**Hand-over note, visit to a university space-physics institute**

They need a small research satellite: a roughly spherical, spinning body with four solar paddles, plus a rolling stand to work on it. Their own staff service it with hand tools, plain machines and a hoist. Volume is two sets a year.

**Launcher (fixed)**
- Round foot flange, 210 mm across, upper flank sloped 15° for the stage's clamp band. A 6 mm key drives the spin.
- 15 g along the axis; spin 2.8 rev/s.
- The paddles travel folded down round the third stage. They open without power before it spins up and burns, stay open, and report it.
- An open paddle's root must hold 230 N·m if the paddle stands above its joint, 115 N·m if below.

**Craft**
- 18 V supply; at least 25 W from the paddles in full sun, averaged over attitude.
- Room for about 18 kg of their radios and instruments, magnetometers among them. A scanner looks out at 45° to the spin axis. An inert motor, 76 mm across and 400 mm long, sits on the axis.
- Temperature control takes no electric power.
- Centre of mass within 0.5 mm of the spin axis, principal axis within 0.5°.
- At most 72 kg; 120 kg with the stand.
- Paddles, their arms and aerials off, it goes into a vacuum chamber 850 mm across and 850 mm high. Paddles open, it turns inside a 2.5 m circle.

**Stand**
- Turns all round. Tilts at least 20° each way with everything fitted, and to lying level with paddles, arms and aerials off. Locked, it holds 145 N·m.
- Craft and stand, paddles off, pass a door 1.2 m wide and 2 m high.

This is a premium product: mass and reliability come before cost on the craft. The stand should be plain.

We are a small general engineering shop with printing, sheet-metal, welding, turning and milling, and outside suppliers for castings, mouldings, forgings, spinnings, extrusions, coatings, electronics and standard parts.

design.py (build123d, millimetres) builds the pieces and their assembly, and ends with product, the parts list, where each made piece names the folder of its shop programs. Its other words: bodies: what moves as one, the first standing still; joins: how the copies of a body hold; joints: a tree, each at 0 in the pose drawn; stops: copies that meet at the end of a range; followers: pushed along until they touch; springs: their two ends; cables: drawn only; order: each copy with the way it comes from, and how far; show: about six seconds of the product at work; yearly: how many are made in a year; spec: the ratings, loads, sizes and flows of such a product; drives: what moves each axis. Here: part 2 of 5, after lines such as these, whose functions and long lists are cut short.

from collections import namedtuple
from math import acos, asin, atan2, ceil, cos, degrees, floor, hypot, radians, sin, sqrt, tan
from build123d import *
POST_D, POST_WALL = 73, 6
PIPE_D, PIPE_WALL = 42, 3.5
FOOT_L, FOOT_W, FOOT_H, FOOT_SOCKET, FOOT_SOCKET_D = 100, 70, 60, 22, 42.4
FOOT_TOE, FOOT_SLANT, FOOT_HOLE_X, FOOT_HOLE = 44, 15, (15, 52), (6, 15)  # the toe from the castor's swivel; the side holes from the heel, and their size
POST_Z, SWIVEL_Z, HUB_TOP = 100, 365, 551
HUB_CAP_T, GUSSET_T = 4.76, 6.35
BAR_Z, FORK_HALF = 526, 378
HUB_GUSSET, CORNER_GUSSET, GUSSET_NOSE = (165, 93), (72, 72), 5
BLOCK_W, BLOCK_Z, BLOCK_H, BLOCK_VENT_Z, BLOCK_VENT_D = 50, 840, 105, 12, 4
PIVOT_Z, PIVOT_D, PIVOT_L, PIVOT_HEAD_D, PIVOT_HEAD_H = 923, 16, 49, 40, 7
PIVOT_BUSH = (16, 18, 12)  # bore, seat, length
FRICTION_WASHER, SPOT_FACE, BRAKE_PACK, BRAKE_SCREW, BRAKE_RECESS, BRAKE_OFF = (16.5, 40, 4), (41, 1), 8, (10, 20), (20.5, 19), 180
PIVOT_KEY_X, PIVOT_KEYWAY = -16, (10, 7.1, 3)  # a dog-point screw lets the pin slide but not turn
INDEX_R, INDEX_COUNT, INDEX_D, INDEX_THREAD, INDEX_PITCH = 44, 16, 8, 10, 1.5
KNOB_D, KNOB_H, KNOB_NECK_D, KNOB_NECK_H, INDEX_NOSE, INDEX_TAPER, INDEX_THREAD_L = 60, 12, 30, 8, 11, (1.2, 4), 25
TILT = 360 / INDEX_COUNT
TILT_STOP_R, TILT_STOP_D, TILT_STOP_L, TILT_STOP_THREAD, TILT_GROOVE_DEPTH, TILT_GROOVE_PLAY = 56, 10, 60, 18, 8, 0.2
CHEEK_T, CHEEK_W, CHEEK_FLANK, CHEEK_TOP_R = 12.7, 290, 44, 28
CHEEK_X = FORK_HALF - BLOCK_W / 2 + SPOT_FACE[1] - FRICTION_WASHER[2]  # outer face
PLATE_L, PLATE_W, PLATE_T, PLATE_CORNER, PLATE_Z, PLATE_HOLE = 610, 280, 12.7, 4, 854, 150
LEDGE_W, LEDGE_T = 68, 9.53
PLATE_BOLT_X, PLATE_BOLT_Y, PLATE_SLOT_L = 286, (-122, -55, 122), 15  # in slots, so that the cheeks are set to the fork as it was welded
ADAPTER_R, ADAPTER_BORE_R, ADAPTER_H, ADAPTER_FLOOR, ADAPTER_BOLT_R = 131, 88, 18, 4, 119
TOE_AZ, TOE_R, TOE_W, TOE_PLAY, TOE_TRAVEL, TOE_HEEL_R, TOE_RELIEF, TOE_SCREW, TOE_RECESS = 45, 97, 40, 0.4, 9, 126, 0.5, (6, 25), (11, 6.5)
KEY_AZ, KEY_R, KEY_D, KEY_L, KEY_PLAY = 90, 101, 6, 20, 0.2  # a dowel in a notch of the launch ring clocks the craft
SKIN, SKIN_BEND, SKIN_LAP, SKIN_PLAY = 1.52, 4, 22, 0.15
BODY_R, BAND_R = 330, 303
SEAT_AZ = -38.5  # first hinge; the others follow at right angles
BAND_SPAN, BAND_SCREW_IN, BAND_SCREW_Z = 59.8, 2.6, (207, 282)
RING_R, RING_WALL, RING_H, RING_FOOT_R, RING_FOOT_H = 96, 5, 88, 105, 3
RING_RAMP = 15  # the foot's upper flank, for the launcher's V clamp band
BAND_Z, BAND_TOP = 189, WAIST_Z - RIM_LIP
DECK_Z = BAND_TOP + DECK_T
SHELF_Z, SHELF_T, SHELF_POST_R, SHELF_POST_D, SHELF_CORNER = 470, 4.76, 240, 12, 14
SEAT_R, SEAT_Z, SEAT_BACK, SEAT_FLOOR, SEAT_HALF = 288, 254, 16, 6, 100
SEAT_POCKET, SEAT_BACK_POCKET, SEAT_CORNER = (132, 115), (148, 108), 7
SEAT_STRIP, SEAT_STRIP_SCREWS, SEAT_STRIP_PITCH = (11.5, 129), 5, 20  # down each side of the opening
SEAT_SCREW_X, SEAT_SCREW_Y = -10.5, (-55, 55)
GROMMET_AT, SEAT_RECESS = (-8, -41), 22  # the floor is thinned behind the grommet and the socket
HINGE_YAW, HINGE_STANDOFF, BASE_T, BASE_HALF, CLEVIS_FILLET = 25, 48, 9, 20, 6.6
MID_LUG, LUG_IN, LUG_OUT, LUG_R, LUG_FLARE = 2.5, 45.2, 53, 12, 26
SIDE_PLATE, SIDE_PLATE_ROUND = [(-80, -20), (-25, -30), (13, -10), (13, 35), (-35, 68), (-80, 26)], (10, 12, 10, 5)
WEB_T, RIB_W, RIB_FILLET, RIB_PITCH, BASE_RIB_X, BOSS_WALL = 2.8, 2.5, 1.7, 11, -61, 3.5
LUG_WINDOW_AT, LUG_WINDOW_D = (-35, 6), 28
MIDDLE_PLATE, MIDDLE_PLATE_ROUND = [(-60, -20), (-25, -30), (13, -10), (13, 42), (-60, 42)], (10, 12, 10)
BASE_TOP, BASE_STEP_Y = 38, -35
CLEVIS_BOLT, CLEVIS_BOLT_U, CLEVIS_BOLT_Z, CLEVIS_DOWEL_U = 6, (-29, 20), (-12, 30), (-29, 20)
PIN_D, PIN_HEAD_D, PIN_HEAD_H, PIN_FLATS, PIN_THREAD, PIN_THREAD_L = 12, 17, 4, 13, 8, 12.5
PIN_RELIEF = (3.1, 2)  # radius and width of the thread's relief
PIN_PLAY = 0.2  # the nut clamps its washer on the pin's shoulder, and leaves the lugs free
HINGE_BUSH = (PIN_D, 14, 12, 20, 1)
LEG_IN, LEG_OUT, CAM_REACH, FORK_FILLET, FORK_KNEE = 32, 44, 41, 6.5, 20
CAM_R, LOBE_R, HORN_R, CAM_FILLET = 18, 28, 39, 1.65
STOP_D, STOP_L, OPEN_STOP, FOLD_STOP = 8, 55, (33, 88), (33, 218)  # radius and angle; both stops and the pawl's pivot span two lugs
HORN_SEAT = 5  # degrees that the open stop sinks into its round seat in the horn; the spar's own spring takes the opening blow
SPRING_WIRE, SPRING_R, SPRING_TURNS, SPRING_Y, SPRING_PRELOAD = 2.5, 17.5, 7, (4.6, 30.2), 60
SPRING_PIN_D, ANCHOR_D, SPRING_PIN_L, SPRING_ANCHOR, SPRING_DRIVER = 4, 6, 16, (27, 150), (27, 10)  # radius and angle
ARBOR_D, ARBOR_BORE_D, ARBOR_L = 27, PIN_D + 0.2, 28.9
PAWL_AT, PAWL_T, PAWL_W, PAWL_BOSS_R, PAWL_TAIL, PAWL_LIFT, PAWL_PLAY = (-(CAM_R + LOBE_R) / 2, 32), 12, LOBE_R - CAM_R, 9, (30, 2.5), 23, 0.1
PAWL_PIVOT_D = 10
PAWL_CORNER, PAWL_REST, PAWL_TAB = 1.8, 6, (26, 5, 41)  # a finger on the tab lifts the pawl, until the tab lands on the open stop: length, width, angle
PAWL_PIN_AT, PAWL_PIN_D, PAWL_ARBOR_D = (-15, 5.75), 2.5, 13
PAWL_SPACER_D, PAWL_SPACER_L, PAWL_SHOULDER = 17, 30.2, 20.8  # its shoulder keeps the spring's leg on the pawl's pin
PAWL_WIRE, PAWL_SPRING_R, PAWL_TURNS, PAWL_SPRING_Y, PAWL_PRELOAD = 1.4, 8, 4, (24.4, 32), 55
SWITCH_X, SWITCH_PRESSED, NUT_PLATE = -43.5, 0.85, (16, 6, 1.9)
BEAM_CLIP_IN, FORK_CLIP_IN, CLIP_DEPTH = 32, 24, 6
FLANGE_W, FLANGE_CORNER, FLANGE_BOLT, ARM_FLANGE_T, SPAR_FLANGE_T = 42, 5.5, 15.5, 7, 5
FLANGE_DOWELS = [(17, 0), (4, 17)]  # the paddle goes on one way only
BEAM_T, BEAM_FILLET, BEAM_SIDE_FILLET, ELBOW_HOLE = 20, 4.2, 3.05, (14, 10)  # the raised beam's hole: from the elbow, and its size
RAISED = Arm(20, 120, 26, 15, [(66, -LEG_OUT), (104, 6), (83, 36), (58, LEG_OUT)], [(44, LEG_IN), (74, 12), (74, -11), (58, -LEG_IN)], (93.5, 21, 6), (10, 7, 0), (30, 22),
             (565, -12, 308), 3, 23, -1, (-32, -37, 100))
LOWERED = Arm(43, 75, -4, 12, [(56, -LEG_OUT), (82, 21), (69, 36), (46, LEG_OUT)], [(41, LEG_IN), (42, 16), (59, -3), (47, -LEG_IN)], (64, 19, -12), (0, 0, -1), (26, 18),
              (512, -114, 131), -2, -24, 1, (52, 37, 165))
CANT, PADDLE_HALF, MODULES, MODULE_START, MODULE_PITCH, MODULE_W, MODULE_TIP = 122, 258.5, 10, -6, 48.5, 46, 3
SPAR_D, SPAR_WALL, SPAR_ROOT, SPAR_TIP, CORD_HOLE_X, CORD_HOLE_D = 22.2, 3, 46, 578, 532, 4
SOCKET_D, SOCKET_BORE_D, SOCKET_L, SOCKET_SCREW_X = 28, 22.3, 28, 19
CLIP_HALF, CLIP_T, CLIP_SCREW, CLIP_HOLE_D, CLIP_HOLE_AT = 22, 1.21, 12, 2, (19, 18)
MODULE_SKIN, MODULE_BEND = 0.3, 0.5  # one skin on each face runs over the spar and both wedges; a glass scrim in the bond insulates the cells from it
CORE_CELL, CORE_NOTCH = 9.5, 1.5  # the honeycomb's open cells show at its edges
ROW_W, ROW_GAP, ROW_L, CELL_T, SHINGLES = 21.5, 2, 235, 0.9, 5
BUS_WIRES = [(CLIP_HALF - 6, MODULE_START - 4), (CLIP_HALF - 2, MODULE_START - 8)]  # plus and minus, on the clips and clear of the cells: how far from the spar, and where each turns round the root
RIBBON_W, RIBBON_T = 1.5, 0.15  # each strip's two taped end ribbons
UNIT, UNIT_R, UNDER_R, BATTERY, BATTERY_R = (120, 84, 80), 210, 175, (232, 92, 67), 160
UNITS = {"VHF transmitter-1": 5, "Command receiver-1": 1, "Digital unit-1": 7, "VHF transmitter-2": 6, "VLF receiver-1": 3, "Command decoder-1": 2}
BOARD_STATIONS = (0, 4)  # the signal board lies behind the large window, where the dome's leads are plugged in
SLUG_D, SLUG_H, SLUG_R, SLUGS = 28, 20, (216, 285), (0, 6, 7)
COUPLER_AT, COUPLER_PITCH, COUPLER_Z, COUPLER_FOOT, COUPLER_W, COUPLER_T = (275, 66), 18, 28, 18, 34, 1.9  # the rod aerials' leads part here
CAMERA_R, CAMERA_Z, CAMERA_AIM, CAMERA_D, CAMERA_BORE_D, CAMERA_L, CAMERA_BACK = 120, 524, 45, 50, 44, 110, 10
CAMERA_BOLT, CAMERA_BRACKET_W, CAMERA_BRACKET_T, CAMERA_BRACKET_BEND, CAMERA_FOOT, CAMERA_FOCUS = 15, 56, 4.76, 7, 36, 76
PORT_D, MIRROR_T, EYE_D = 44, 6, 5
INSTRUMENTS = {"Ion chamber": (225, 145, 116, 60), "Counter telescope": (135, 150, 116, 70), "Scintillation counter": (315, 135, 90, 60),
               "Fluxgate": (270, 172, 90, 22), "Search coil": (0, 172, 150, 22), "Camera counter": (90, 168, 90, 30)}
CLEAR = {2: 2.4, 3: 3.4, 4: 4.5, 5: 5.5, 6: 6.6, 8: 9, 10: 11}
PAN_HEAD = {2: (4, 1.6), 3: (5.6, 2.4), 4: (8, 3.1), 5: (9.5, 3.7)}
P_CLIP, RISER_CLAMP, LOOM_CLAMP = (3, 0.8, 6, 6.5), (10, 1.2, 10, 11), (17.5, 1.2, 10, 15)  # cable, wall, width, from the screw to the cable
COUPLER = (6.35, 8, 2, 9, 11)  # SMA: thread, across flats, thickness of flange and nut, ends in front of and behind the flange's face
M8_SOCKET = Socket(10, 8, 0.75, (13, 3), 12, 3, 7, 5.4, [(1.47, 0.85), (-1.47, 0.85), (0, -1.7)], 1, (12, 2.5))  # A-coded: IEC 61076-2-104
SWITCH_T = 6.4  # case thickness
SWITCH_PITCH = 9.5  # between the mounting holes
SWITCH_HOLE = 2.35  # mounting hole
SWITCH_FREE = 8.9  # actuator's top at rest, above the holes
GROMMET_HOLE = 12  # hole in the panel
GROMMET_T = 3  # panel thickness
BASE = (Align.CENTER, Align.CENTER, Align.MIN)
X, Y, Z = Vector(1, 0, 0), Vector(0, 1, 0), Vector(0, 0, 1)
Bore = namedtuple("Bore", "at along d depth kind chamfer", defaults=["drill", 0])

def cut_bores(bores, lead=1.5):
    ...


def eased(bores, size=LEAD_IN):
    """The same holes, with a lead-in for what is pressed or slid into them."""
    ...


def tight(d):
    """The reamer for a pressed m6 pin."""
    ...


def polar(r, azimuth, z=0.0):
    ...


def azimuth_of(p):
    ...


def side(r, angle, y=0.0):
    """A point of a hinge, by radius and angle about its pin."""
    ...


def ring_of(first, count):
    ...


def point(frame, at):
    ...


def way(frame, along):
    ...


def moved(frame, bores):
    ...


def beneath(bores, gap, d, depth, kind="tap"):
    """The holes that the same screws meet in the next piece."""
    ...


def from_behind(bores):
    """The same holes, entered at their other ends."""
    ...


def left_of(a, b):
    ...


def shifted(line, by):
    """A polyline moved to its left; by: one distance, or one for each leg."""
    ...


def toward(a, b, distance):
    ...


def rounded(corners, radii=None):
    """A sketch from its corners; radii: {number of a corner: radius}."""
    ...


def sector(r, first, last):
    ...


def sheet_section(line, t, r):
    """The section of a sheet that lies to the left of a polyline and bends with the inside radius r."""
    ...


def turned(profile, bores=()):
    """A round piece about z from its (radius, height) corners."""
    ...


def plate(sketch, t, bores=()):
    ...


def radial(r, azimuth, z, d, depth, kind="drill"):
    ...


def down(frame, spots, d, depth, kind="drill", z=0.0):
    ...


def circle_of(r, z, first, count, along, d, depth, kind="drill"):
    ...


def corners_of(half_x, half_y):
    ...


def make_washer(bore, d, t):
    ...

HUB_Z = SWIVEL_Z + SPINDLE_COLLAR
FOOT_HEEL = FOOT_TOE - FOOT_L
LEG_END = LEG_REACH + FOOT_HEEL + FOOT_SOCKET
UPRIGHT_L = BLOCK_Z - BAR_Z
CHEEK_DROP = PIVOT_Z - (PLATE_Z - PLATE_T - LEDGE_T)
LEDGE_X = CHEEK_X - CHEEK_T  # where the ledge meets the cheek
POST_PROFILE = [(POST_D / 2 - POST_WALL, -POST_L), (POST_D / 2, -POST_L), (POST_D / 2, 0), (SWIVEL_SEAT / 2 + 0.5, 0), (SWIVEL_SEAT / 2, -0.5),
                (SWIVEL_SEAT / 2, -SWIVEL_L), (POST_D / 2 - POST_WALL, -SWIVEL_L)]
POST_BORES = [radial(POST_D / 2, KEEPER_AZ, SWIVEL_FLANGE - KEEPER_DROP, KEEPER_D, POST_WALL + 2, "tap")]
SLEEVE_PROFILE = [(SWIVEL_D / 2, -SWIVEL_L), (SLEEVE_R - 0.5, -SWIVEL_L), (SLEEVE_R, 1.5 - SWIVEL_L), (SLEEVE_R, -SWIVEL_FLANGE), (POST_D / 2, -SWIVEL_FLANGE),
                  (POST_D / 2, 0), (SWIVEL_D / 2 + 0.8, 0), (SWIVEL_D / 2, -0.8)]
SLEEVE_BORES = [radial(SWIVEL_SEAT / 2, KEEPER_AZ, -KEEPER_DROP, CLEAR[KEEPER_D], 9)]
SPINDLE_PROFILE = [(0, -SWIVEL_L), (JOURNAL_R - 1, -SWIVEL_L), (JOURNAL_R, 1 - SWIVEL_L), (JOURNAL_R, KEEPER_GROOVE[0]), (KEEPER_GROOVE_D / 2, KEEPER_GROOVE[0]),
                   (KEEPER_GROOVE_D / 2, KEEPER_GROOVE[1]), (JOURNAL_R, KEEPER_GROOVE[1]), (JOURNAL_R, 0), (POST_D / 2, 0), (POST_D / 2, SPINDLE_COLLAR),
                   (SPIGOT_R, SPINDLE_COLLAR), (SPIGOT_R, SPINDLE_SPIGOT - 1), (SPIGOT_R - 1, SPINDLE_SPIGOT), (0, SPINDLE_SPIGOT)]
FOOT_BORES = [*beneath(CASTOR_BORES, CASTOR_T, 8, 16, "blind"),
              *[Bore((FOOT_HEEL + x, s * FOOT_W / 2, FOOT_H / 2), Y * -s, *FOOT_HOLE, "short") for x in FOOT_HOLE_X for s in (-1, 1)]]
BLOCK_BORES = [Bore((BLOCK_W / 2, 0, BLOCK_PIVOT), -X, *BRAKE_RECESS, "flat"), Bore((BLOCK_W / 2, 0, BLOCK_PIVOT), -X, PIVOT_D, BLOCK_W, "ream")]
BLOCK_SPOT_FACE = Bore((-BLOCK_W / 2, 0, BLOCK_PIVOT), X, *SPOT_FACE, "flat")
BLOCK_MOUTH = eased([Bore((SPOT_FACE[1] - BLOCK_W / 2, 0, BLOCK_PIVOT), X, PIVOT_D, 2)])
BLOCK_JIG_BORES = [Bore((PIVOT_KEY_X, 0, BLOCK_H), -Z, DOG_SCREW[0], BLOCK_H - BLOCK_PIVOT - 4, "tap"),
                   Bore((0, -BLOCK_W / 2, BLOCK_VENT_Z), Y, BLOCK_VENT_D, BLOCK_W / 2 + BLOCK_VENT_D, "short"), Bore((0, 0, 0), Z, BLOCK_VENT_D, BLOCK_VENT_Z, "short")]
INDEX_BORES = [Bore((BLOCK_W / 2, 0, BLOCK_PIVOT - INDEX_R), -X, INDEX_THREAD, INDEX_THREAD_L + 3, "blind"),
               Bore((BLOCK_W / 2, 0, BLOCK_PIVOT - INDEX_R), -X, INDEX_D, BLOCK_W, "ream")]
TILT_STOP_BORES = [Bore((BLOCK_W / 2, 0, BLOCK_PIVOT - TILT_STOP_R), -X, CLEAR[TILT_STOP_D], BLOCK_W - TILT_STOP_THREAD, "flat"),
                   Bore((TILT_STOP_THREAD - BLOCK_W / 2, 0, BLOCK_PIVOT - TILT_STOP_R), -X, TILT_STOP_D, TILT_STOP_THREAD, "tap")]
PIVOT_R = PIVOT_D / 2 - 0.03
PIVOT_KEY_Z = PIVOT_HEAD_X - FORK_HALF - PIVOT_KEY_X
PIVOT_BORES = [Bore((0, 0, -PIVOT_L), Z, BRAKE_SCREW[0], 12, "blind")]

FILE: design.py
PIVOT_PROFILE = [(0, -PIVOT_L), (PIVOT_R - 1, -PIVOT_L), (PIVOT_R, 1 - PIVOT_L), (PIVOT_R, 0), (PIVOT_HEAD_D / 2, 0), (PIVOT_HEAD_D / 2, PIVOT_HEAD_H - 2),
                 (PIVOT_HEAD_D / 2 - 2, PIVOT_HEAD_H), (0, PIVOT_HEAD_H)]
INDEX_L = FORK_HALF + BLOCK_W / 2 - CHEEK_X + INDEX_NOSE
INDEX_PIN_R = INDEX_D / 2 - 0.04
INDEX_PROFILE = [(0, -INDEX_L), (INDEX_PIN_R - INDEX_TAPER[0], -INDEX_L), (INDEX_PIN_R, INDEX_TAPER[1] - INDEX_L), (INDEX_PIN_R, -INDEX_THREAD_L - 1), (INDEX_THREAD / 2, -INDEX_THREAD_L),
                 (INDEX_THREAD / 2, -4), (INDEX_PIN_R, -4), (INDEX_PIN_R, 0), (KNOB_NECK_D / 2, 0), (KNOB_D / 2, KNOB_NECK_H), (KNOB_D / 2, KNOB_NECK_H + KNOB_H - 1.5),
                 (KNOB_D / 2 - 1.5, KNOB_NECK_H + KNOB_H), (0, KNOB_NECK_H + KNOB_H)]
CHEEK_BORES = eased([Bore((0, 0, CHEEK_T), -Z, PIVOT_BUSH[1], CHEEK_T, "ream"), *circle_of(INDEX_R, CHEEK_T, -90, INDEX_COUNT, -Z, INDEX_D, CHEEK_T, "ream")])
PLATE_BORES = [Bore((s * PLATE_BOLT_X, s * y, PLATE_T), -Z, CLEAR[8], PLATE_T) for s in (1, -1) for y in PLATE_BOLT_Y]
LEDGE_BORES = [Bore((PLATE_BOLT_X - LEDGE_X, y, LEDGE_T), -Z, 8, LEDGE_T, "tap") for y in PLATE_BOLT_Y]
ADAPTER_PROFILE = [(ADAPTER_BORE_R, 0), (ADAPTER_R, 0), (ADAPTER_R, ADAPTER_H - 0.8), (ADAPTER_R - 0.8, ADAPTER_H), (RING_FOOT_R + 1.1, ADAPTER_H),
                   (RING_FOOT_R + 0.1, ADAPTER_H - 1), (RING_FOOT_R + 0.1, ADAPTER_FLOOR), (ADAPTER_BORE_R, ADAPTER_FLOOR)]
ADAPTER_SCREWS = circle_of(ADAPTER_BOLT_R, ADAPTER_H - 7, 0, 4, -Z, CLEAR[6], ADAPTER_H - 7)
TOE_Z = ADAPTER_FLOOR + RING_FOOT_H  # the clamp's underside
TOE_BORES = circle_of(ADAPTER_BOLT_R, TOE_Z - TOE_RELIEF, TOE_AZ, 4, -Z, CLEAR[TOE_SCREW[0]], TOE_Z - TOE_RELIEF)
ADAPTER_BORES = [*circle_of(ADAPTER_BOLT_R, ADAPTER_H, 0, 4, -Z, 11, 7, "flat"), *ADAPTER_SCREWS, *TOE_BORES, Bore(polar(KEY_R, KEY_AZ, ADAPTER_FLOOR), -Z, CLEAR[KEY_D], ADAPTER_FLOOR)]
CROSS_PLATE_BORES = circle_of(ADAPTER_BOLT_R, PLATE_T, 0, 8, -Z, 6, PLATE_T, "tap") + eased([Bore(polar(KEY_R, KEY_AZ, PLATE_T), -Z, tight(KEY_D), PLATE_T, "ream")])
TOE_PROFILE = [(TOE_R, TOE_Z + (RING_FOOT_R - TOE_R) * tan(radians(RING_RAMP))), (RING_FOOT_R, TOE_Z), (ADAPTER_R, TOE_Z), (ADAPTER_R, ADAPTER_H), (TOE_R, ADAPTER_H)]


def make_post():
    return turned(POST_PROFILE, POST_BORES)


def make_swivel_sleeve():
    return turned(SLEEVE_PROFILE, SLEEVE_BORES)


def make_spindle():
    return turned(SPINDLE_PROFILE)


def make_fork_hub():
    with BuildPart() as hub:
        Cylinder(POST_D / 2, HUB_TOP - HUB_Z, align=BASE)
        Hole(POST_D / 2 - POST_WALL)
    return hub.part


def make_hub_cap():
    with BuildPart() as cap:
        Cylinder(POST_D / 2 - 1, HUB_CAP_T, align=BASE)
        Hole(2.5)  # vent for welding
    return cap.part


def pipe(end, coped, mitre):
    """A pipe along x, coped round the post at x = 0 or mitred there; mitre: 1 if its far end is mitred too."""
    with BuildPart() as piece:
        with BuildSketch(Plane.YZ.offset(-PIPE_D)):
            Circle(PIPE_D / 2)
            Circle(PIPE_D / 2 - PIPE_WALL, mode=Mode.SUBTRACT)
        extrude(amount=end + 2 * PIPE_D)
        split(bisect_by=Plane((end, 0, 0), z_dir=(-1, 0, -mitre)))
        split(bisect_by=Plane((0, 0, 0), z_dir=(1, 0, 0 if coped else -1)))
        if coped:
            Cylinder(POST_D / 2, 2 * PIPE_D, mode=Mode.SUBTRACT)
    return piece.part


def make_leg():
    return pipe(LEG_END, True, 0)


def make_fork_bar():
    return pipe(FORK_HALF, True, 1)


def make_upright():
    return pipe(UPRIGHT_L, False, 0)


def make_foot():
    with BuildPart() as foot:
        extrude(Plane.XZ * rounded([(FOOT_HEEL, 0), (FOOT_TOE, 0), (FOOT_TOE - FOOT_H * tan(radians(FOOT_SLANT)), FOOT_H), (FOOT_HEEL, FOOT_H)]), FOOT_W / 2, both=True)
        cut_bores([Bore((FOOT_HEEL, 0, FOOT_H / 2), X, FOOT_SOCKET_D, FOOT_SOCKET, "flat"), *FOOT_BORES])
    return foot.part


def gusset_sketch(length, height):
    return rounded([(0, 0), (length, 0), (length, GUSSET_NOSE), (GUSSET_NOSE, height), (0, height)])


def make_hub_gusset():
    return plate(gusset_sketch(*HUB_GUSSET), GUSSET_T)


def make_corner_gusset():
    return plate(gusset_sketch(*CORNER_GUSSET), GUSSET_T)


def block(bores):
    with BuildPart() as piece:
        Box(BLOCK_W, BLOCK_W, BLOCK_H, align=BASE)
        cut_bores([BLOCK_SPOT_FACE, *BLOCK_BORES, *BLOCK_MOUTH, *BLOCK_JIG_BORES, *bores])
    return piece.part


def make_index_block():
    return block(INDEX_BORES)


def make_stop_block():
    return block(TILT_STOP_BORES)


def pivot_keyway():
    return Plane((PIVOT_R, 0, PIVOT_KEY_Z), x_dir=Z, z_dir=X) * SlotOverall(*PIVOT_KEYWAY[:2], mode=Mode.PRIVATE)


def make_pivot_pin():
    keyway = pivot_keyway()
    with BuildPart() as pin:
        add(turned(PIVOT_PROFILE, PIVOT_BORES))
        extrude(keyway, PIVOT_KEYWAY[2], dir=-X, mode=Mode.SUBTRACT)
    return pin.part


def make_friction_washer():
    return make_washer(*FRICTION_WASHER)


def make_index_knob():
    return turned(INDEX_PROFILE)


def cheek_sketch():
    """A triangle on a low upright foot, rounded above the pivot."""
    foot = Vector(CHEEK_W / 2, PLATE_Z - PIVOT_Z)
    apex = foot.Y + foot.X * tan(radians(CHEEK_FLANK))
    return rounded([(-foot.X, -CHEEK_DROP), (foot.X, -CHEEK_DROP), foot, (0, apex), (-foot.X, foot.Y)], {3: CHEEK_TOP_R})


def tilt_groove():
    """Its ends meet the stop screw just where the next index hole faces the knob."""
    half = TILT - degrees(TILT_GROOVE_PLAY / TILT_STOP_R)
    with BuildSketch(mode=Mode.PRIVATE) as groove:
        SlotArc(Edge.make_circle(TILT_STOP_R, start_angle=-90 - half, end_angle=-90 + half), TILT_STOP_D + 2 * TILT_GROOVE_PLAY)
    return groove.sketch


def make_cheek():
    with BuildPart() as cheek:
        extrude(cheek_sketch(), CHEEK_T)
        extrude(Pos(0, 0, CHEEK_T) * tilt_groove(), TILT_GROOVE_DEPTH, dir=-Z, mode=Mode.SUBTRACT)
        cut_bores(CHEEK_BORES)
    return cheek.part


def make_ledge():
    return plate(rounded([(-LEDGE_W, -CHEEK_W / 2), (0, -CHEEK_W / 2), (0, CHEEK_W / 2), (-LEDGE_W, CHEEK_W / 2)], {0: 4, 3: 4}), LEDGE_T, LEDGE_BORES)


def make_cross_plate():
    with BuildPart() as piece:
        with BuildSketch():
            RectangleRounded(PLATE_L, PLATE_W, PLATE_CORNER)
            Circle(PLATE_HOLE / 2, mode=Mode.SUBTRACT)
            with Locations(*[(x, y) for (x, y, _), *_ in PLATE_BORES]):
                SlotOverall(PLATE_SLOT_L, CLEAR[8], mode=Mode.SUBTRACT)
        extrude(amount=PLATE_T)
        cut_bores(CROSS_PLATE_BORES)
    return piece.part


def toe_notches():
    """Where the clamps lie in the adapter ring."""
    with BuildSketch(mode=Mode.PRIVATE) as notches:
        with PolarLocations(ADAPTER_BOLT_R, 4, TOE_AZ):
            Rectangle(2 * (ADAPTER_BOLT_R - ADAPTER_BORE_R), TOE_W + TOE_PLAY)
    return notches.sketch


def toe_reliefs():
    """They leave each clamp a heel; their corners are the cutter's."""
    with BuildSketch(mode=Mode.PRIVATE) as reliefs:
        with PolarLocations((TOE_HEEL_R + ADAPTER_BORE_R) / 2, 4, TOE_AZ):
            RectangleRounded(TOE_HEEL_R - ADAPTER_BORE_R, TOE_W + TOE_PLAY, 4.2)
    return reliefs.sketch


def make_adapter_ring():
    notches, reliefs = toe_notches(), toe_reliefs()
    with BuildPart() as ring:
        add(turned(ADAPTER_PROFILE, ADAPTER_BORES))
        extrude(Pos(0, 0, TOE_Z) * notches, ADAPTER_H, dir=Z, mode=Mode.SUBTRACT)
        extrude(Pos(0, 0, TOE_Z - TOE_RELIEF) * reliefs, ADAPTER_H, dir=Z, mode=Mode.SUBTRACT)
    return ring.part


def toe_slots():
    """For the screw's shank, which ends the clamp's travel, and for its head."""
    d, place = TOE_SCREW[0], Pos(ADAPTER_BOLT_R - TOE_TRAVEL / 2, 0, ADAPTER_H)
    return [place * SlotOverall(TOE_TRAVEL + length, width, mode=Mode.PRIVATE) for length, width in ((d + 0.1, CLEAR[d]), (TOE_RECESS[0], TOE_RECESS[0]))]


def make_toe_clamp():
    slot, recess = toe_slots()
    with BuildPart() as clamp:
        revolve(Plane.XZ * rounded(TOE_PROFILE), Axis.Z)
        Box(2 * ADAPTER_R, TOE_W, 3 * ADAPTER_H, align=(Align.MIN, Align.CENTER, Align.CENTER), mode=Mode.INTERSECT)
        extrude(recess, TOE_RECESS[1], dir=-Z, mode=Mode.SUBTRACT)
        extrude(slot, ADAPTER_H, dir=-Z, mode=Mode.SUBTRACT)
    return clamp.part


# ================================================================ hinges and arms
QUARTERS = [SEAT_AZ - 90 * k for k in range(4)]
BASE_NORMAL = polar(1, HINGE_YAW)  # in the hinge's frame, out of the seat
BASE_ALONG = polar(1, HINGE_YAW + 90)
BASE_CENTRE = Vector(-HINGE_STANDOFF / BASE_NORMAL.X, 0, 0)
CLEVIS_BOLTS = [Bore(BASE_CENTRE + BASE_ALONG * u + Z * z, BASE_NORMAL, CLEVIS_BOLT, BASE_T, "tap") for u in CLEVIS_BOLT_U for z in CLEVIS_BOLT_Z]
CLEVIS_DOWELS = eased([Bore(BASE_CENTRE + BASE_ALONG * u, BASE_NORMAL, tight(4), BASE_T, "ream") for u in CLEVIS_DOWEL_U])
PAWL_PIVOT = Vector(PAWL_AT[0], LUG_IN, PAWL_AT[1])
SWITCH_PLACE = Plane((SWITCH_X, LUG_IN, PAWL_AT[1] + PAWL_TAIL[1] - SWITCH_FREE + SWITCH_PRESSED), x_dir=X, z_dir=-Y).location
SWITCH_BORES = down(SWITCH_PLACE, [(-SWITCH_PITCH / 2, 0), (SWITCH_PITCH / 2, 0)], SWITCH_HOLE, SWITCH_T, z=SWITCH_T)
LUG_T = LUG_OUT - LUG_IN
LINE_BORES = eased([Bore(at + Y * (LUG_OUT - at.Y), -Y, tight(d), LUG_OUT + MID_LUG + 1, "ream")
                    for at, d in ((side(*OPEN_STOP), STOP_D), (side(*FOLD_STOP), STOP_D), (PAWL_PIVOT, PAWL_PIVOT_D))])
PIN_BORES = eased([Bore((0, LUG_OUT, 0), -Y, PIN_D, LUG_OUT + MID_LUG + 1, "ream")]) + [Bore((0, -LUG_IN, 0), -Y, PIN_D, LUG_T, "ream")]  # in line, from one side
SWITCH_SCREWS = from_behind(beneath(SWITCH_BORES, SWITCH_T, CLEAR[2], LUG_T, "drill"))  # from outside, so that a switch is changed with the hinge in place
NUT_PLATE_BORES = down(Pos(), [(-SWITCH_PITCH / 2, 0), (SWITCH_PITCH / 2, 0)], 2, NUT_PLATE[2], "tap", NUT_PLATE[2])
SMALL_LUG_BORES = [Bore(side(*SPRING_ANCHOR, -LUG_OUT), Y, ANCHOR_D + 0.2, 3 * LUG_T)]  # lets the anchor and its reamer through
LUG_WINDOW = Bore((LUG_WINDOW_AT[0], LUG_OUT, LUG_WINDOW_AT[1]), -Y, LUG_WINDOW_D, LUG_T + 0.5)
ANCHOR_BORES = [Bore(side(*SPRING_ANCHOR, -MID_LUG), Y, tight(ANCHOR_D), 2 * MID_LUG, "ream")]
PIN_R, PIN_SHOULDER = PIN_D / 2 - 0.015, 2 * LUG_OUT + PIN_PLAY
PIN_END = PIN_SHOULDER + PIN_THREAD_L
PIN_PROFILE = [(0, -PIN_END), (PIN_THREAD / 2 - 0.7, -PIN_END), (PIN_THREAD / 2, 0.7 - PIN_END), (PIN_THREAD / 2, -PIN_SHOULDER - PIN_RELIEF[1]),
               (PIN_RELIEF[0], -PIN_SHOULDER - PIN_RELIEF[1]), (PIN_RELIEF[0], -PIN_SHOULDER), (PIN_R - 0.2, -PIN_SHOULDER),
               (PIN_R, 0.6 - PIN_SHOULDER), (PIN_R, 0), (PIN_HEAD_D / 2, 0), (PIN_HEAD_D / 2, PIN_HEAD_H - 0.8), (PIN_HEAD_D / 2 - 0.8, PIN_HEAD_H), (0, PIN_HEAD_H)]
ARBOR_PROFILE = [(ARBOR_BORE_D / 2, 0), (ARBOR_D / 2, 0), (ARBOR_D / 2, ARBOR_L - 1), (ARBOR_D / 2 - 1, ARBOR_L), (ARBOR_BORE_D / 2, ARBOR_L)]
SLIP_R = PAWL_PIVOT_D / 2 + 0.05
PAWL_BORES = eased([Bore((0, 0, PAWL_T), -Z, 2 * SLIP_R, PAWL_T), Bore((*PAWL_PIN_AT, PAWL_T), -Z, tight(PAWL_PIN_D), PAWL_T, "ream")], 0.3)
PAWL_SPACER_PROFILE = [(SLIP_R, 0), (PAWL_SPACER_D / 2, 0), (PAWL_SPACER_D / 2, PAWL_SHOULDER), (PAWL_ARBOR_D / 2, PAWL_SHOULDER), (PAWL_ARBOR_D / 2, PAWL_SPACER_L - 0.5),
                       (PAWL_ARBOR_D / 2 - 0.5, PAWL_SPACER_L), (SLIP_R, PAWL_SPACER_L)]
FLANGE_SPOTS = corners_of(FLANGE_BOLT, FLANGE_BOLT)
FLANGE_REACH, FLANGE_RUN_OUT = ceil(FLANGE_W / sqrt(2) - FLANGE_CORNER / 3), ARM_FLANGE_T + BEAM_FILLET
STRIP_AZ = degrees(asin((SEAT_POCKET[0] + SEAT_STRIP[0]) / 2 / (BAND_R - SKIN)))
SEAT_STRIPS = [Pos(-SEAT_R, 0, (BAND_Z + BAND_TOP) / 2 - SEAT_Z) * Rot(0, 0, s * STRIP_AZ) * Plane((BAND_R - SKIN, 0, 0), x_dir=Y, z_dir=X).location for s in (-1, 1)]
STRIP_BORES = down(Pos(), [(0, (k - SEAT_STRIP_SCREWS // 2) * SEAT_STRIP_PITCH) for k in range(SEAT_STRIP_SCREWS)], CLEAR[2], SKIN, z=SKIN)


def base_x(y, above=0.0):
    """Where the clevis's slanted base lies at y."""
    return (above - HINGE_STANDOFF - y * BASE_NORMAL.Y) / BASE_NORMAL.X


def hinge_in_seat(arm):
    return Rot(-arm.tilt, 0, 0) * Rot(0, 0, -HINGE_YAW) * Pos(-BASE_CENTRE)


def fork_in_hinge(arm):
    return Rot(0, -arm.angle, 0)


def paddle_in_quarter(arm):
    return Pos(arm.root) * Rot(0, 0, arm.heading) * Rot(0, -arm.rise, 0) * Rot(CANT, 0, 0)


def fork_in_quarter(arm):
    return Pos(SEAT_R, 0, SEAT_Z) * hinge_in_seat(arm) * fork_in_hinge(arm)


def seat_band_bores():
    off = 45 - BAND_SPAN / 2 + BAND_SCREW_IN
    return moved(Pos(-SEAT_R, 0, -SEAT_Z), [radial(BAND_R - SKIN, s * off, z, 4, 19, "tap") for s in (-1, 1) for z in BAND_SCREW_Z])


def seat_rail_bores():
    rails = ((BAND_TOP - SEAT_Z, -Z), (BAND_Z - SEAT_Z, Z))
    return [Bore((SEAT_SCREW_X, y, z), along, 4, abs(z) - SEAT_BACK_POCKET[1] / 2, "tap") for z, along in rails for y in SEAT_SCREW_Y]


def seat_strip_bores():
    return [b for place in SEAT_STRIPS for b in moved(place, beneath(STRIP_BORES, SKIN, 2, 5, "blind"))]


def seat_socket(arm):
    y, z, angle = arm.socket
    return Plane((0, y, z), x_dir=(0, cos(radians(angle)), sin(radians(angle))), z_dir=X).location


def seat_recesses(arm):
    return [Bore((-SEAT_FLOOR, *at), X, SEAT_RECESS, SEAT_FLOOR - GROMMET_T, "flat") for at in (GROMMET_AT, arm.socket[:2])]


def seat_floor_bores(arm):
    """From the front: the clevis's four bolts and two dowels, the grommet and the paddle's socket."""
    bolts, dowels = (moved(hinge_in_seat(arm), bores) for bores in (CLEVIS_BOLTS, CLEVIS_DOWELS))
    return [*[Bore(b.at, -X, CLEAR[CLEVIS_BOLT], SEAT_FLOOR) for b in bolts], *eased([Bore(b.at, -X, 4.03, SEAT_FLOOR, "ream") for b in dowels]),
            Bore((0, *GROMMET_AT), -X, GROMMET_HOLE, GROMMET_T), Bore(seat_socket(arm).position, -X, M8_SOCKET.panel + 0.2, GROMMET_T)]


def seat(arm):
    """A framed opening in the band, with a ledge at each side for its strip and the band's panel."""
    with BuildPart() as piece:
        with BuildSketch(Plane.XY.offset(BAND_Z - SEAT_Z)):
            with Locations((-SEAT_R, 0)):
                Circle(BAND_R)
                Rectangle(2 * BAND_R, SEAT_POCKET[0] - 1, mode=Mode.INTERSECT)
                Circle(BAND_R - SKIN)
            with Locations((-SEAT_BACK, 0)):
                Rectangle(3 * SEAT_BACK, 2 * SEAT_HALF, align=(Align.MIN, Align.CENTER), mode=Mode.INTERSECT)
        extrude(amount=BAND_TOP - BAND_Z)
        for size, x, depth in ((SEAT_POCKET, 0, SEAT_BACK), (SEAT_BACK_POCKET, -SEAT_FLOOR, -SEAT_BACK)):
            with BuildSketch(Plane.YZ.offset(x)):
                RectangleRounded(*size, SEAT_CORNER)
            extrude(amount=depth, mode=Mode.SUBTRACT)
        cut_bores([*seat_recesses(arm), *seat_floor_bores(arm), *seat_rail_bores(), *seat_band_bores(), *seat_strip_bores()])
    return piece.part


def make_raised_seat():
    return seat(RAISED)


def make_lowered_seat():
    return seat(LOWERED)


def make_seat_strip():
    with BuildPart() as strip:
        Box(*SEAT_STRIP, SKIN, align=BASE)
        cut_bores(STRIP_BORES)
    return strip.part


def clevis_plan():
    """A comb of three lugs on the slanted base."""
    corners = [(base_x(-LUG_OUT), -LUG_OUT), (2 * LUG_R, -LUG_OUT)]
    for a, b in ((-LUG_IN, -MID_LUG), (MID_LUG, LUG_IN)):
        corners += [(2 * LUG_R, a), (base_x(a, BASE_T), a), (base_x(b, BASE_T), b), (2 * LUG_R, b)]
    corners += [(2 * LUG_R, LUG_OUT), (base_x(LUG_OUT), LUG_OUT)]
    return rounded(corners, dict.fromkeys((3, 4, 7, 8), CLEVIS_FILLET))


def tall_base_plan():
    """What of the comb rises above the small lug."""
    return clevis_plan() & rounded([(2 * SIDE_PLATE[0][0], BASE_STEP_Y), (3 * LUG_R, BASE_STEP_Y), (3 * LUG_R, 2 * LUG_OUT), (2 * SIDE_PLATE[0][0], 2 * LUG_OUT)])


def small_lug_sketch():
    nose = Vector(-LUG_FLARE, BASE_HALF)
    apex = LUG_R / cos(atan2(nose.Y, nose.X) - acos(LUG_R / nose.length))
    return rounded([(SIDE_PLATE[0][0], -BASE_HALF), (nose.X, -BASE_HALF), (apex, 0), nose, (SIDE_PLATE[0][0], BASE_HALF)], {2: LUG_R})


def side_plate_sketch():
    return rounded(SIDE_PLATE, dict(enumerate(SIDE_PLATE_ROUND, 1)))


def middle_plate_sketch():
    return rounded(MIDDLE_PLATE, dict(enumerate(MIDDLE_PLATE_ROUND, 1)))


def side_plate_pockets():
    """What is milled away between its ribs and bosses."""
    edge, r = side_plate_sketch(), RIB_FILLET
    bosses = [((0, 0), PIN_HEAD_D / 2 + 1), (LUG_WINDOW_AT, LUG_WINDOW_D / 2 + RIB_W), *[((b.at.X, b.at.Z), round(b.d) / 2 + BOSS_WALL) for b in LINE_BORES]]
    with BuildSketch(mode=Mode.PRIVATE) as pockets:  # drawn smaller by the radius of their corners, then grown
        add(edge)
        offset(amount=-RIB_W - r)
        for at, radius in bosses:
            with Locations(at):
                Circle(radius + r, mode=Mode.SUBTRACT)
        with Locations((SWITCH_X, SWITCH_SCREWS[0].at.Z)):
            SlotCenterToCenter(SWITCH_PITCH, PAN_HEAD[2][0] + 2 + 2 * r, mode=Mode.SUBTRACT)
        for a, b in (shifted(SIDE_PLATE[3:5], RIB_PITCH), *[[(x, 0), (x, 1)] for x in (BASE_RIB_X, base_x(LUG_IN + WEB_T) + RIB_W / 2)]):
            with Locations((Vector(a) + Vector(b)) / 2):
                Rectangle(4 * LUG_OUT, RIB_W + 2 * r, rotation=azimuth_of(Vector(b) - Vector(a)), mode=Mode.SUBTRACT)
    return Sketch([Face(face.outer_wire().offset_2d(r), [wire.offset_2d(-r) for wire in face.inner_wires()]) for face in pockets.faces() if face.area > 4 * r * r])


def make_clevis():
    pockets = Plane.XZ.offset(-LUG_OUT) * side_plate_pockets()
    with BuildPart() as tall_base:
        extrude(tall_base_plan(), BASE_TOP, dir=Z)
        extrude(Plane.XZ * side_plate_sketch(), LUG_OUT, both=True, mode=Mode.INTERSECT)
    with BuildPart() as clevis:
        extrude(clevis_plan(), BASE_HALF, both=True)
        extrude(Plane.XZ.offset(-LUG_IN) * small_lug_sketch(), 2 * LUG_OUT, mode=Mode.INTERSECT)
        add(tall_base.part)
        extrude(Plane.XZ.offset(-LUG_OUT) * side_plate_sketch(), LUG_T)
        extrude(Plane.XZ * middle_plate_sketch(), MID_LUG, both=True)
        split(bisect_by=Plane(BASE_CENTRE, z_dir=BASE_NORMAL))
        extrude(pockets, LUG_T - WEB_T, dir=-Y, mode=Mode.SUBTRACT)
        cut_bores([LUG_WINDOW, *PIN_BORES, *LINE_BORES, *SWITCH_SCREWS, *SMALL_LUG_BORES, *ANCHOR_BORES, *CLEVIS_BOLTS, *CLEVIS_DOWELS])
    return clevis.part


def fork_plan(arm):
    """A Y: the latched leg runs straight to the nose that the beam is welded to, the other slants across to it."""
    heel, outer = -2 * HORN_R, len(arm.bridge)
    corners = [(heel, -LEG_OUT), *arm.bridge, (heel, LEG_OUT), (heel, LEG_IN), *arm.opening, (heel, -LEG_IN)]
    return rounded(corners, {1: FORK_KNEE, **dict.fromkeys(range(outer + 3, len(corners) - 1), FORK_FILLET)})


def cam_sketch(arm):
    """The hub of the latched leg: a horn between the two stops, then the lobe that the pawl rides on and drops behind."""
    folded = FOLD_STOP[1] + degrees(asin(STOP_D / 2 / FOLD_STOP[0])) + arm.stroke - 360 - arm.angle
    opened, turn = OPEN_STOP[1] - HORN_SEAT - arm.angle, Rot(0, 0, -arm.angle)
    rest = turn * rounded([(0, 0), (-CAM_R, 0), (-CAM_R, PAWL_REST), polar(CAM_R, 180 - 2 * degrees(atan2(PAWL_REST, CAM_R)))])
    with BuildSketch(mode=Mode.PRIVATE) as cam:
        add(sector(LOBE_R, 170 - arm.angle, 360 - arm.angle))
        with Locations(point(turn, PAWL_AT)):  # the catch is an arc about the pawl's pivot, so that load doesn't throw the pawl out
            Circle(PAWL_AT[1], mode=Mode.SUBTRACT)
        Circle(CAM_R)
        add(rest)
        add(sector(HORN_R, folded, opened))
        Rectangle(CAM_REACH, 2 * arm.half, align=(Align.MIN, Align.CENTER))
        roots = [polar(CAM_R, opened), polar(LOBE_R, folded), point(turn, (-CAM_R, 0.3)),
                 *[(sqrt(HORN_R**2 - arm.half**2), s * arm.half) for s in (-1, 1)]]
        fillet([cam.vertices().sort_by_distance(root)[0] for root in roots], CAM_FILLET)
        with Locations(polar(OPEN_STOP[0], OPEN_STOP[1] - arm.angle)):
            Circle(STOP_D / 2, mode=Mode.SUBTRACT)
    return cam.sketch


def fork_bores(arm, hand):
    """In the leg on that side: the bush's seat, and the pin that the spring drives."""
    t = LEG_OUT - LEG_IN
    return eased([Bore((0, hand * LEG_OUT, 0), Y * -hand, HINGE_BUSH[1], t, "ream"),
                  Bore(side(SPRING_DRIVER[0], SPRING_DRIVER[1] - arm.angle, hand * LEG_OUT), Y * -hand, tight(SPRING_PIN_D), t, "ream")])


def fork_clip(arm):
    """On the slanting leg's flank or on its top, with the lead running toward the hinge."""
    near, far = (Vector(corner) for corner in arm.bridge[:2])
    at, outward = toward(near, far, FORK_CLIP_IN), left_of(far, near)
    return (Plane(at, x_dir=near - far, z_dir=outward) if arm.lead_side > 0 else Plane(at - outward * P_CLIP[3] + Z * arm.half, x_dir=near - far, z_dir=Z)).location


def clip_bores(places):
    return [b for place in places for b in down(place, [(0, 0)], 3, CLIP_DEPTH, "blind")]


def fork(arm):
    with BuildPart() as piece:
        with BuildSketch(Plane.XZ):
            Rectangle(max(x for x, _ in arm.bridge) + 1, 2 * arm.half, align=(Align.MIN, Align.CENTER))
        extrude(amount=LEG_OUT, both=True)
        with BuildSketch(Plane.XZ.offset(LEG_IN)):
            Circle(arm.half)
        extrude(amount=LEG_OUT - LEG_IN)
        extrude(Plane.XZ.offset(-LEG_OUT) * cam_sketch(arm), LEG_OUT - LEG_IN)
        extrude(fork_plan(arm), HORN_R + 1, both=True, mode=Mode.INTERSECT)
        cut_bores(fork_bores(arm, 1) + fork_bores(arm, -1) + clip_bores([fork_clip(arm)]))
    return piece.part


def make_raised_fork():
    return fork(RAISED)


def make_lowered_fork():
    return fork(LOWERED)


def beam_layout(arm):
    """The beam's place on its fork, with x from the elbow to the flange and z square to both beam and spar; its length; and the place of its flange's face on it."""
    flange = fork_in_quarter(arm).inverse() * paddle_in_quarter(arm) * SPAR_FLANGE_PLACE
    run = point(flange, -Z * ARM_FLANGE_T) - Vector(arm.elbow)
    place = Plane(arm.elbow, x_dir=run, z_dir=run.cross(way(flange, Z))).location
    return place, run.length, place.inverse() * flange

def beam_clips(arm):
    """From the paddle's end, with the lead running toward the hinge."""
    length, s = beam_layout(arm)[1], arm.lead_side
    return [Plane((x, s * P_CLIP[3] / 2, s * BEAM_T / 2), x_dir=-X, z_dir=Z * s).location for x in (length - BEAM_CLIP_IN, BEAM_CLIP_IN)]


def beam_flange_bores(arm):
    return moved(beam_layout(arm)[2], down(Pos(), FLANGE_SPOTS, 4, ARM_FLANGE_T + 1, "tap") + eased(down(Pos(), FLANGE_DOWELS, 4.03, ARM_FLANGE_T + 1, "ream")))


def elbow_bores(arm):
    return [] if arm.facing[2] else [Bore((ELBOW_HOLE[0], 0, BEAM_T / 2), -Z, ELBOW_HOLE[1], BEAM_T)]


def beam_sketch(arm):
    """It tapers from beyond the elbow to the flange, which stands aslant."""
    (_, length, flange), (root, neck) = beam_layout(arm), arm.depth
    spar, back = way(flange, Z), Vector(length, 0)
    across, taper = Vector(-spar.Y, spar.X), (root - neck) / 2 / length
    rims, necks = [back + across * s * FLANGE_REACH for s in (-1, 1)], [back + across * (s * neck / 2 / (across.Y + s * taper * across.X)) for s in (-1, 1)]
    ends = [(-root, s * root * (0.5 + taper)) for s in (-1, 1)]
    return rounded([ends[0], necks[0], rims[0], *[p + spar * ARM_FLANGE_T for p in rims], rims[1], necks[1], ends[1]], {1: BEAM_FILLET, 6: BEAM_FILLET})


def flange_sketch():
    with BuildSketch(mode=Mode.PRIVATE) as flange:
        RectangleRounded(FLANGE_W, FLANGE_W, FLANGE_CORNER)
    return flange.sketch


def beam(arm):
    (place, length, flange), on_fork = beam_layout(arm), beam_layout(arm)[0].inverse()
    behind = Plane((length, 0, 0), x_dir=way(flange, -Z), z_dir=way(flange, -Z).cross(Z))
    flanks = [behind * rounded([(0, s * BEAM_T / 2), (2 * length, s * BEAM_T / 2), (2 * length, s * FLANGE_W), (0, s * FLANGE_W)], {0: BEAM_SIDE_FILLET}) for s in (-1, 1)]
    round_flange = flange * (Circle(FLANGE_W, mode=Mode.PRIVATE) - flange_sketch())
    with BuildPart() as piece:
        extrude(beam_sketch(arm), FLANGE_REACH, both=True)
        for flank in flanks:
            extrude(flank, 2 * length, both=True, mode=Mode.SUBTRACT)
        extrude(round_flange, FLANGE_RUN_OUT, dir=way(flange, -Z), mode=Mode.SUBTRACT)
        split(bisect_by=Plane((0, 0, 0), z_dir=way(on_fork, arm.facing)))
        split(bisect_by=Plane(point(on_fork, Z * arm.half), z_dir=way(on_fork, -Z)))
        cut_bores(beam_flange_bores(arm) + elbow_bores(arm) + clip_bores(beam_clips(arm)))
    return piece.part


def make_raised_beam():
    return beam(RAISED)


def make_lowered_beam():
    return beam(LOWERED)


def make_hinge_pin():
    with BuildPart() as pin:
        add(turned(PIN_PROFILE))
        Box(PIN_FLATS, PIN_HEAD_D, 3 * PIN_END, mode=Mode.INTERSECT)  # flats for a spanner
    return pin.part


def make_arbor():
    return turned(ARBOR_PROFILE)


def make_nut_plate():
    with BuildPart() as piece:
        with BuildSketch():
            RectangleRounded(*NUT_PLATE[:2], 1)
        extrude(amount=NUT_PLATE[2])
        cut_bores(NUT_PLATE_BORES)
    return piece.part


def make_pawl_spacer():
    return turned(PAWL_SPACER_PROFILE)


def pawl_sketch():
    """A strut that drops behind the lobe and is loaded along its length, a tail that works the switch, and the release tab."""
    (tail_l, tail_low), (tab_l, tab_w, tab_angle), strut = PAWL_TAIL, PAWL_TAB, PAWL_AT[1] - PAWL_PLAY
    with BuildSketch(mode=Mode.PRIVATE) as pawl:
        Rectangle(PAWL_W, 2 * strut, align=(Align.CENTER, Align.MAX))
        Circle(strut, mode=Mode.INTERSECT)
        fillet(pawl.vertices().sort_by_distance((PAWL_W / 2, -strut))[0], PAWL_CORNER)
        Circle(PAWL_BOSS_R)
        with Locations((0, tail_low)):
            Rectangle(tail_l, PAWL_BOSS_R - tail_low, align=(Align.MAX, Align.MIN))
        with Locations(polar(tab_l / 2, tab_angle)):
            SlotOverall(tab_l, tab_w, rotation=tab_angle)
        fillet(pawl.vertices().filter_by(lambda v: v.Y < PAWL_BOSS_R - 0.5 and abs(v.Y) > 1 and abs(hypot(v.X, v.Y) - PAWL_BOSS_R) < 0.01), 2.5)
    return pawl.sketch


def make_pawl():
    return plate(pawl_sketch(), PAWL_T, PAWL_BORES)


# A torsion spring about y: the coil runs clockwise from the fixed leg to the driving one, and each leg bears on a pin (radius, angle, diameter).
Coil = namedtuple("Coil", "wire r turns ends fixed driven preload")
HINGE_COIL = Coil(SPRING_WIRE, SPRING_R, SPRING_TURNS, SPRING_Y, (*SPRING_ANCHOR, ANCHOR_D), (*SPRING_DRIVER, SPRING_PIN_D), SPRING_PRELOAD)
MIRRORED_COIL = HINGE_COIL._replace(ends=(-SPRING_Y[0], -SPRING_Y[1]))
STOP_FROM_PAWL = side(*OPEN_STOP, LUG_IN) - PAWL_PIVOT
PAWL_COIL = Coil(PAWL_WIRE, PAWL_SPRING_R, PAWL_TURNS, PAWL_SPRING_Y, (STOP_FROM_PAWL.length, degrees(atan2(STOP_FROM_PAWL.Z, STOP_FROM_PAWL.X)), STOP_D),
                 (hypot(*PAWL_PIN_AT), degrees(atan2(PAWL_PIN_AT[1], PAWL_PIN_AT[0])), PAWL_PIN_D), PAWL_PRELOAD)


def coil_layout(coil):
    """The wire's four corners, from the fixed tip to the driving tip, and the degrees that it is wound."""
    legs = []
    for (reach, angle, pin_d), y, sense in ((coil.fixed, coil.ends[0], -1), (coil.driven, coil.ends[1], 1)):
        off = degrees(acos((coil.r + (coil.wire + pin_d) / 2) / reach))
        root = angle + sense * off
        length = round(reach * sin(radians(off)) + 1.5 * coil.wire + 1)
        legs.append((root, side(coil.r, root, y), side(coil.r, root, y) + side(length, root - sense * 90)))
    (first, start, fixed_tip), (last, end, driving_tip) = legs
    return fixed_tip, start, end, driving_tip, (first - last) % 360 + 360 * coil.turns


def torsion_spring(coil):
    fixed_tip, start, end, driving_tip, wound = coil_layout(coil)
    first, rise = degrees(atan2(start.Z, start.X)), end.Y - start.Y
    pace = max(20, degrees(2.2 / coil.r))
    steps, step = round(wound / pace), radians(pace) * coil.r
    turns = [side(coil.r, first - wound * k / steps, start.Y + rise * k / steps) for k in range(steps + 1)]
    legs = [[root + (tip - root) * (k / n) for k in range(1, n + 1)] for root, tip in ((start, fixed_tip), (end, driving_tip)) for n in [round((tip - root).length / step)]]
    wire, halves = Edge.make_spline([*legs[0][::-1], *turns, *legs[1]]), 2 * coil.turns + 1
    with BuildPart() as spring:
        with BuildSketch(Plane(wire @ 0, z_dir=wire % 0)):
            Circle(coil.wire / 2)
        sweep(path=Wire([wire.trim(k / halves, (k + 1) / halves) for k in range(halves)]))
    return spring.part


def make_right_spring():
    return torsion_spring(HINGE_COIL)


def make_left_spring():
    return torsion_spring(MIRRORED_COIL)


def make_pawl_spring():
    return torsion_spring(PAWL_COIL)


# ================================================================ paddles
STATIONS = [MODULE_START + MODULE_W / 2 + k * MODULE_PITCH for k in range(MODULES)]
CORE_TIP = MODULE_TIP - 2 * MODULE_SKIN
SLOPE = atan2((SPAR_D - CORE_TIP) / 2, PADDLE_HALF - CLIP_HALF)
WEDGE = [(SPAR_D / 2, -SPAR_D / 2), (CLIP_HALF, -SPAR_D / 2), (PADDLE_HALF, -CORE_TIP / 2), (PADDLE_HALF, CORE_TIP / 2), (CLIP_HALF, SPAR_D / 2), (SPAR_D / 2, SPAR_D / 2)]
SKIN_LINE = [(-PADDLE_HALF, CORE_TIP / 2), (-CLIP_HALF, SPAR_D / 2), (CLIP_HALF, SPAR_D / 2), (PADDLE_HALF, CORE_TIP / 2)]
CLIP_Z = SPAR_D / 2 + MODULE_SKIN
SKIN_BORES = down(Pos(), [(0, -CLIP_SCREW), (0, CLIP_SCREW)], CLEAR[3], MODULE_SKIN, z=CLIP_Z)
CLIP_BORES = down(Pos(), [(-CLIP_SCREW, 0), (CLIP_SCREW, 0)], CLEAR[3], CLIP_T, z=CLIP_T)
SOCKET_BORES = [Bore((s * SOCKET_D / 2, 0, SOCKET_SCREW_X), X * -s, CLEAR[3], 5) for s in (1, -1)]
SPAR_FLANGE_BORES = down(Pos(), FLANGE_SPOTS, CLEAR[4], SPAR_FLANGE_T, z=SPAR_FLANGE_T)
SPAR_SOCKET = eased([Bore((0, 0, SOCKET_L), -Z, SOCKET_BORE_D, SOCKET_L)], 0.6)
SPAR_DOWELS = eased([Bore((x, y, 0), Z, tight(4), SPAR_FLANGE_T, "ream") for x, y in FLANGE_DOWELS])
SPAR_FLANGE_PLACE = Plane((-SPAR_ROOT, 0, 0), x_dir=Z, z_dir=X).location
SPAR_BORES = [*[Bore((x + dx, 0, s * SPAR_D / 2), Z * -s, 3, 2 * SPAR_WALL, "tap") for s in (1, -1) for x in STATIONS for dx in (-CLIP_SCREW, CLIP_SCREW)],
              *beneath(moved(SPAR_FLANGE_PLACE, SOCKET_BORES), (SOCKET_D - SPAR_D) / 2, 3, 2 * SPAR_WALL),
              Bore((CORD_HOLE_X, 0, SPAR_D / 2), -Z, CORD_HOLE_D, SPAR_D)]  # for the launcher's hold-down cord
CELL_PLACE = Pos(0, CLIP_HALF, SPAR_D / 2) * Rot(-degrees(SLOPE), 0, 0) * Pos(0, 0.8, MODULE_SKIN)


def make_spar():
    with BuildPart() as spar:
        with BuildSketch(Plane.YZ.offset(-SPAR_ROOT)):
            Circle(SPAR_D / 2)
            Circle(SPAR_D / 2 - SPAR_WALL, mode=Mode.SUBTRACT)
        extrude(amount=SPAR_ROOT + SPAR_TIP)
        cut_bores(SPAR_BORES)
    return spar.part


def make_spar_flange():
    with BuildPart() as flange:
        extrude(flange_sketch(), SPAR_FLANGE_T)
        Cylinder(SOCKET_D / 2, SOCKET_L, align=BASE)
        cut_bores(SPAR_SOCKET + SPAR_DOWELS + SPAR_FLANGE_BORES + SOCKET_BORES)
    return flange.part


def core_plan():
    """Its long edges are cut through the cells."""
    steps = 2 * round((PADDLE_HALF - SPAR_D / 2) / CORE_CELL)
    edge = [(MODULE_W / 2 - CORE_NOTCH * (k % 2), SPAR_D / 2 + (PADDLE_HALF - SPAR_D / 2) * k / steps) for k in range(steps + 1)]
    return rounded(edge + [(-x, y) for x, y in edge[::-1]])


def make_module_core():
    with BuildPart() as core:
        extrude(Plane.YZ * rounded(WEDGE), MODULE_W, both=True)
        extrude(core_plan(), SPAR_D, both=True, mode=Mode.INTERSECT)
    return core.part


def make_module_skin():
    """Here x runs across the paddle."""
    with BuildPart() as skin:
        extrude(Plane.XZ * sheet_section(SKIN_LINE, MODULE_SKIN, MODULE_BEND), MODULE_W / 2, both=True)
        cut_bores(SKIN_BORES)
    return skin.part


def make_root_clip():
    with BuildPart() as clip:
        Box(MODULE_W, 2 * CLIP_HALF, CLIP_T, align=BASE)
        cut_bores(CLIP_BORES + down(Pos(), corners_of(*CLIP_HOLE_AT), CLIP_HOLE_D, CLIP_T, z=CLIP_T))
    return clip.part


def make_cell_strip():
    """Two rows of 25 shingled 10 x 20 mm cells under glass, bridged at the tip, so that both ends lie at the root. From each a ribbon runs over the clip to its bus wire."""
    front, top = (Align.CENTER, Align.MIN, Align.MIN), CLIP_Z + CLIP_T
    with BuildPart() as strip:
        Box(2 * ROW_W + ROW_GAP, ROW_L, CELL_T, align=front)
        with Locations((0, -1.5, 0)):
            Box(ROW_GAP, ROW_L, CELL_T, align=front, mode=Mode.SUBTRACT)
        with Locations(*[(0, k * ROW_L / SHINGLES, CELL_T) for k in range(1, SHINGLES)]):
            Box(MODULE_W, 0.6, 0.5, mode=Mode.SUBTRACT)
        for s, (bus_y, _) in zip((1, -1), BUS_WIRES):
            ribbon = rounded([(bus_y - 1, top), (CLIP_HALF + 1, top), (CLIP_HALF + 1, top - CELL_T), (CLIP_HALF + 3, top - CELL_T), (CLIP_HALF + 3, top + RIBBON_T), (bus_y - 1, top + RIBBON_T)])
            extrude(CELL_PLACE.inverse() * (Plane.YZ.offset(s * (ROW_W + ROW_GAP) / 2) * ribbon), RIBBON_W / 2, both=True)
    return strip.part


# ================================================================ equipment
BETWEEN = [a + 45 for a in QUARTERS]
SLOTS = [Rot(0, 0, a) * Pos(UNIT_R, 0, DECK_Z) for a in ring_of(SEAT_AZ + 22.5, 8)]
UNDERSIDE = Pos(0, 0, BAND_TOP) * Rot(180, 0, 0)
UNDER_SLOTS = [Rot(0, 0, BETWEEN[k]) * Pos(UNDER_R, 0, 0) * UNDERSIDE for k in (1, 3)]
BATTERY_SLOTS = [Rot(0, 0, BETWEEN[k]) * Pos(BATTERY_R, 0, 0) * Rot(0, 0, 90) * UNDERSIDE for k in (0, 2)]
UNIT_SLOTS = [SLOTS[k] for k in UNITS.values()] + UNDER_SLOTS
POWER_SLOT, SIGNAL_SLOT = (SLOTS[k] for k in BOARD_STATIONS)
COUPLER_PLACE = SIGNAL_SLOT * Pos(COUPLER_AT[0] - UNIT_R, COUPLER_AT[1], 0)
COUPLER_LINE = [(-COUPLER_FOOT, 0), (0, 0), (0, COUPLER_Z + 8)]
COUPLER_BORES = [Bore((0, s * COUPLER_PITCH / 2, COUPLER_Z), -X, COUPLER[0] + 0.15, COUPLER_T) for s in (-1, 1)]
COUPLER_FOOT_BORES = down(Pos(), [(6 - COUPLER_FOOT, s * COUPLER_PITCH / 2) for s in (-1, 1)], CLEAR[3], COUPLER_T, z=COUPLER_T)
SHELF_TOP = SHELF_Z + SHELF_T
SHELF_SLOTS = {name: Rot(0, 0, SEAT_AZ + a) * Pos(r, 0, SHELF_TOP) * Rot(0, 0, 90) for name, (a, r, _, _) in INSTRUMENTS.items()}
TRIM_STATIONS = [Bore(polar(r, a, z), -Z, 5, depth, kind) for r, z, depth, kind in zip(SLUG_R, (SHELF_TOP, BAND_Z), (SHELF_T, 8), ("tap", "blind")) for a in BETWEEN]
SLUG_PROFILE = [(CLEAR[5] / 2, 0), (SLUG_D / 2, 0), (SLUG_D / 2, SLUG_H), (CLEAR[5] / 2, SLUG_H)]
CAMERA_AZ = BETWEEN[0]
CAMERA_PLACE = Rot(0, 0, CAMERA_AZ) * Pos(CAMERA_R, 0, CAMERA_Z) * Rot(0, CAMERA_AIM, 0)
BRACKET_PLACE = Rot(0, 0, CAMERA_AZ) * Pos(CAMERA_R, 0, SHELF_TOP)
BRACKET_HEEL = (CAMERA_Z - SHELF_TOP - CAMERA_BRACKET_T) / tan(radians(CAMERA_AIM))
BRACKET_LINE = [Vector(BRACKET_HEEL + CAMERA_FOOT, CAMERA_BRACKET_T), Vector(BRACKET_HEEL, CAMERA_BRACKET_T),
                Vector(0, CAMERA_Z - SHELF_TOP) + polar(CAMERA_D / 2, 180 - CAMERA_AIM)]
CAMERA_BORES = [Bore((0, s * CAMERA_BOLT, 0), Z, 4, CAMERA_BACK, "tap") for s in (-1, 1)]
EYE_BORES = [radial(CAMERA_D / 2, 180, CAMERA_FOCUS, EYE_D + 0.1, 5)]
CAMERA_PROFILE = [(0, 0), (CAMERA_D / 2, 0), (CAMERA_D / 2, CAMERA_L), (CAMERA_BORE_D / 2 + 0.8, CAMERA_L), (CAMERA_BORE_D / 2, CAMERA_L - 0.8),
                  (CAMERA_BORE_D / 2, CAMERA_BACK), (0, CAMERA_BACK)]
BRACKET_FOOT_BORES = down(Pos(BRACKET_HEEL + CAMERA_FOOT - 12, 0, 0), [(0, -CAMERA_BOLT), (0, CAMERA_BOLT)], 4, CAMERA_BRACKET_T, "tap", CAMERA_BRACKET_T)
BRACKET_TOP_BORES = beneath(moved(BRACKET_PLACE.inverse() * CAMERA_PLACE, CAMERA_BORES), -CAMERA_BRACKET_T, CLEAR[4], CAMERA_BRACKET_T, "drill")
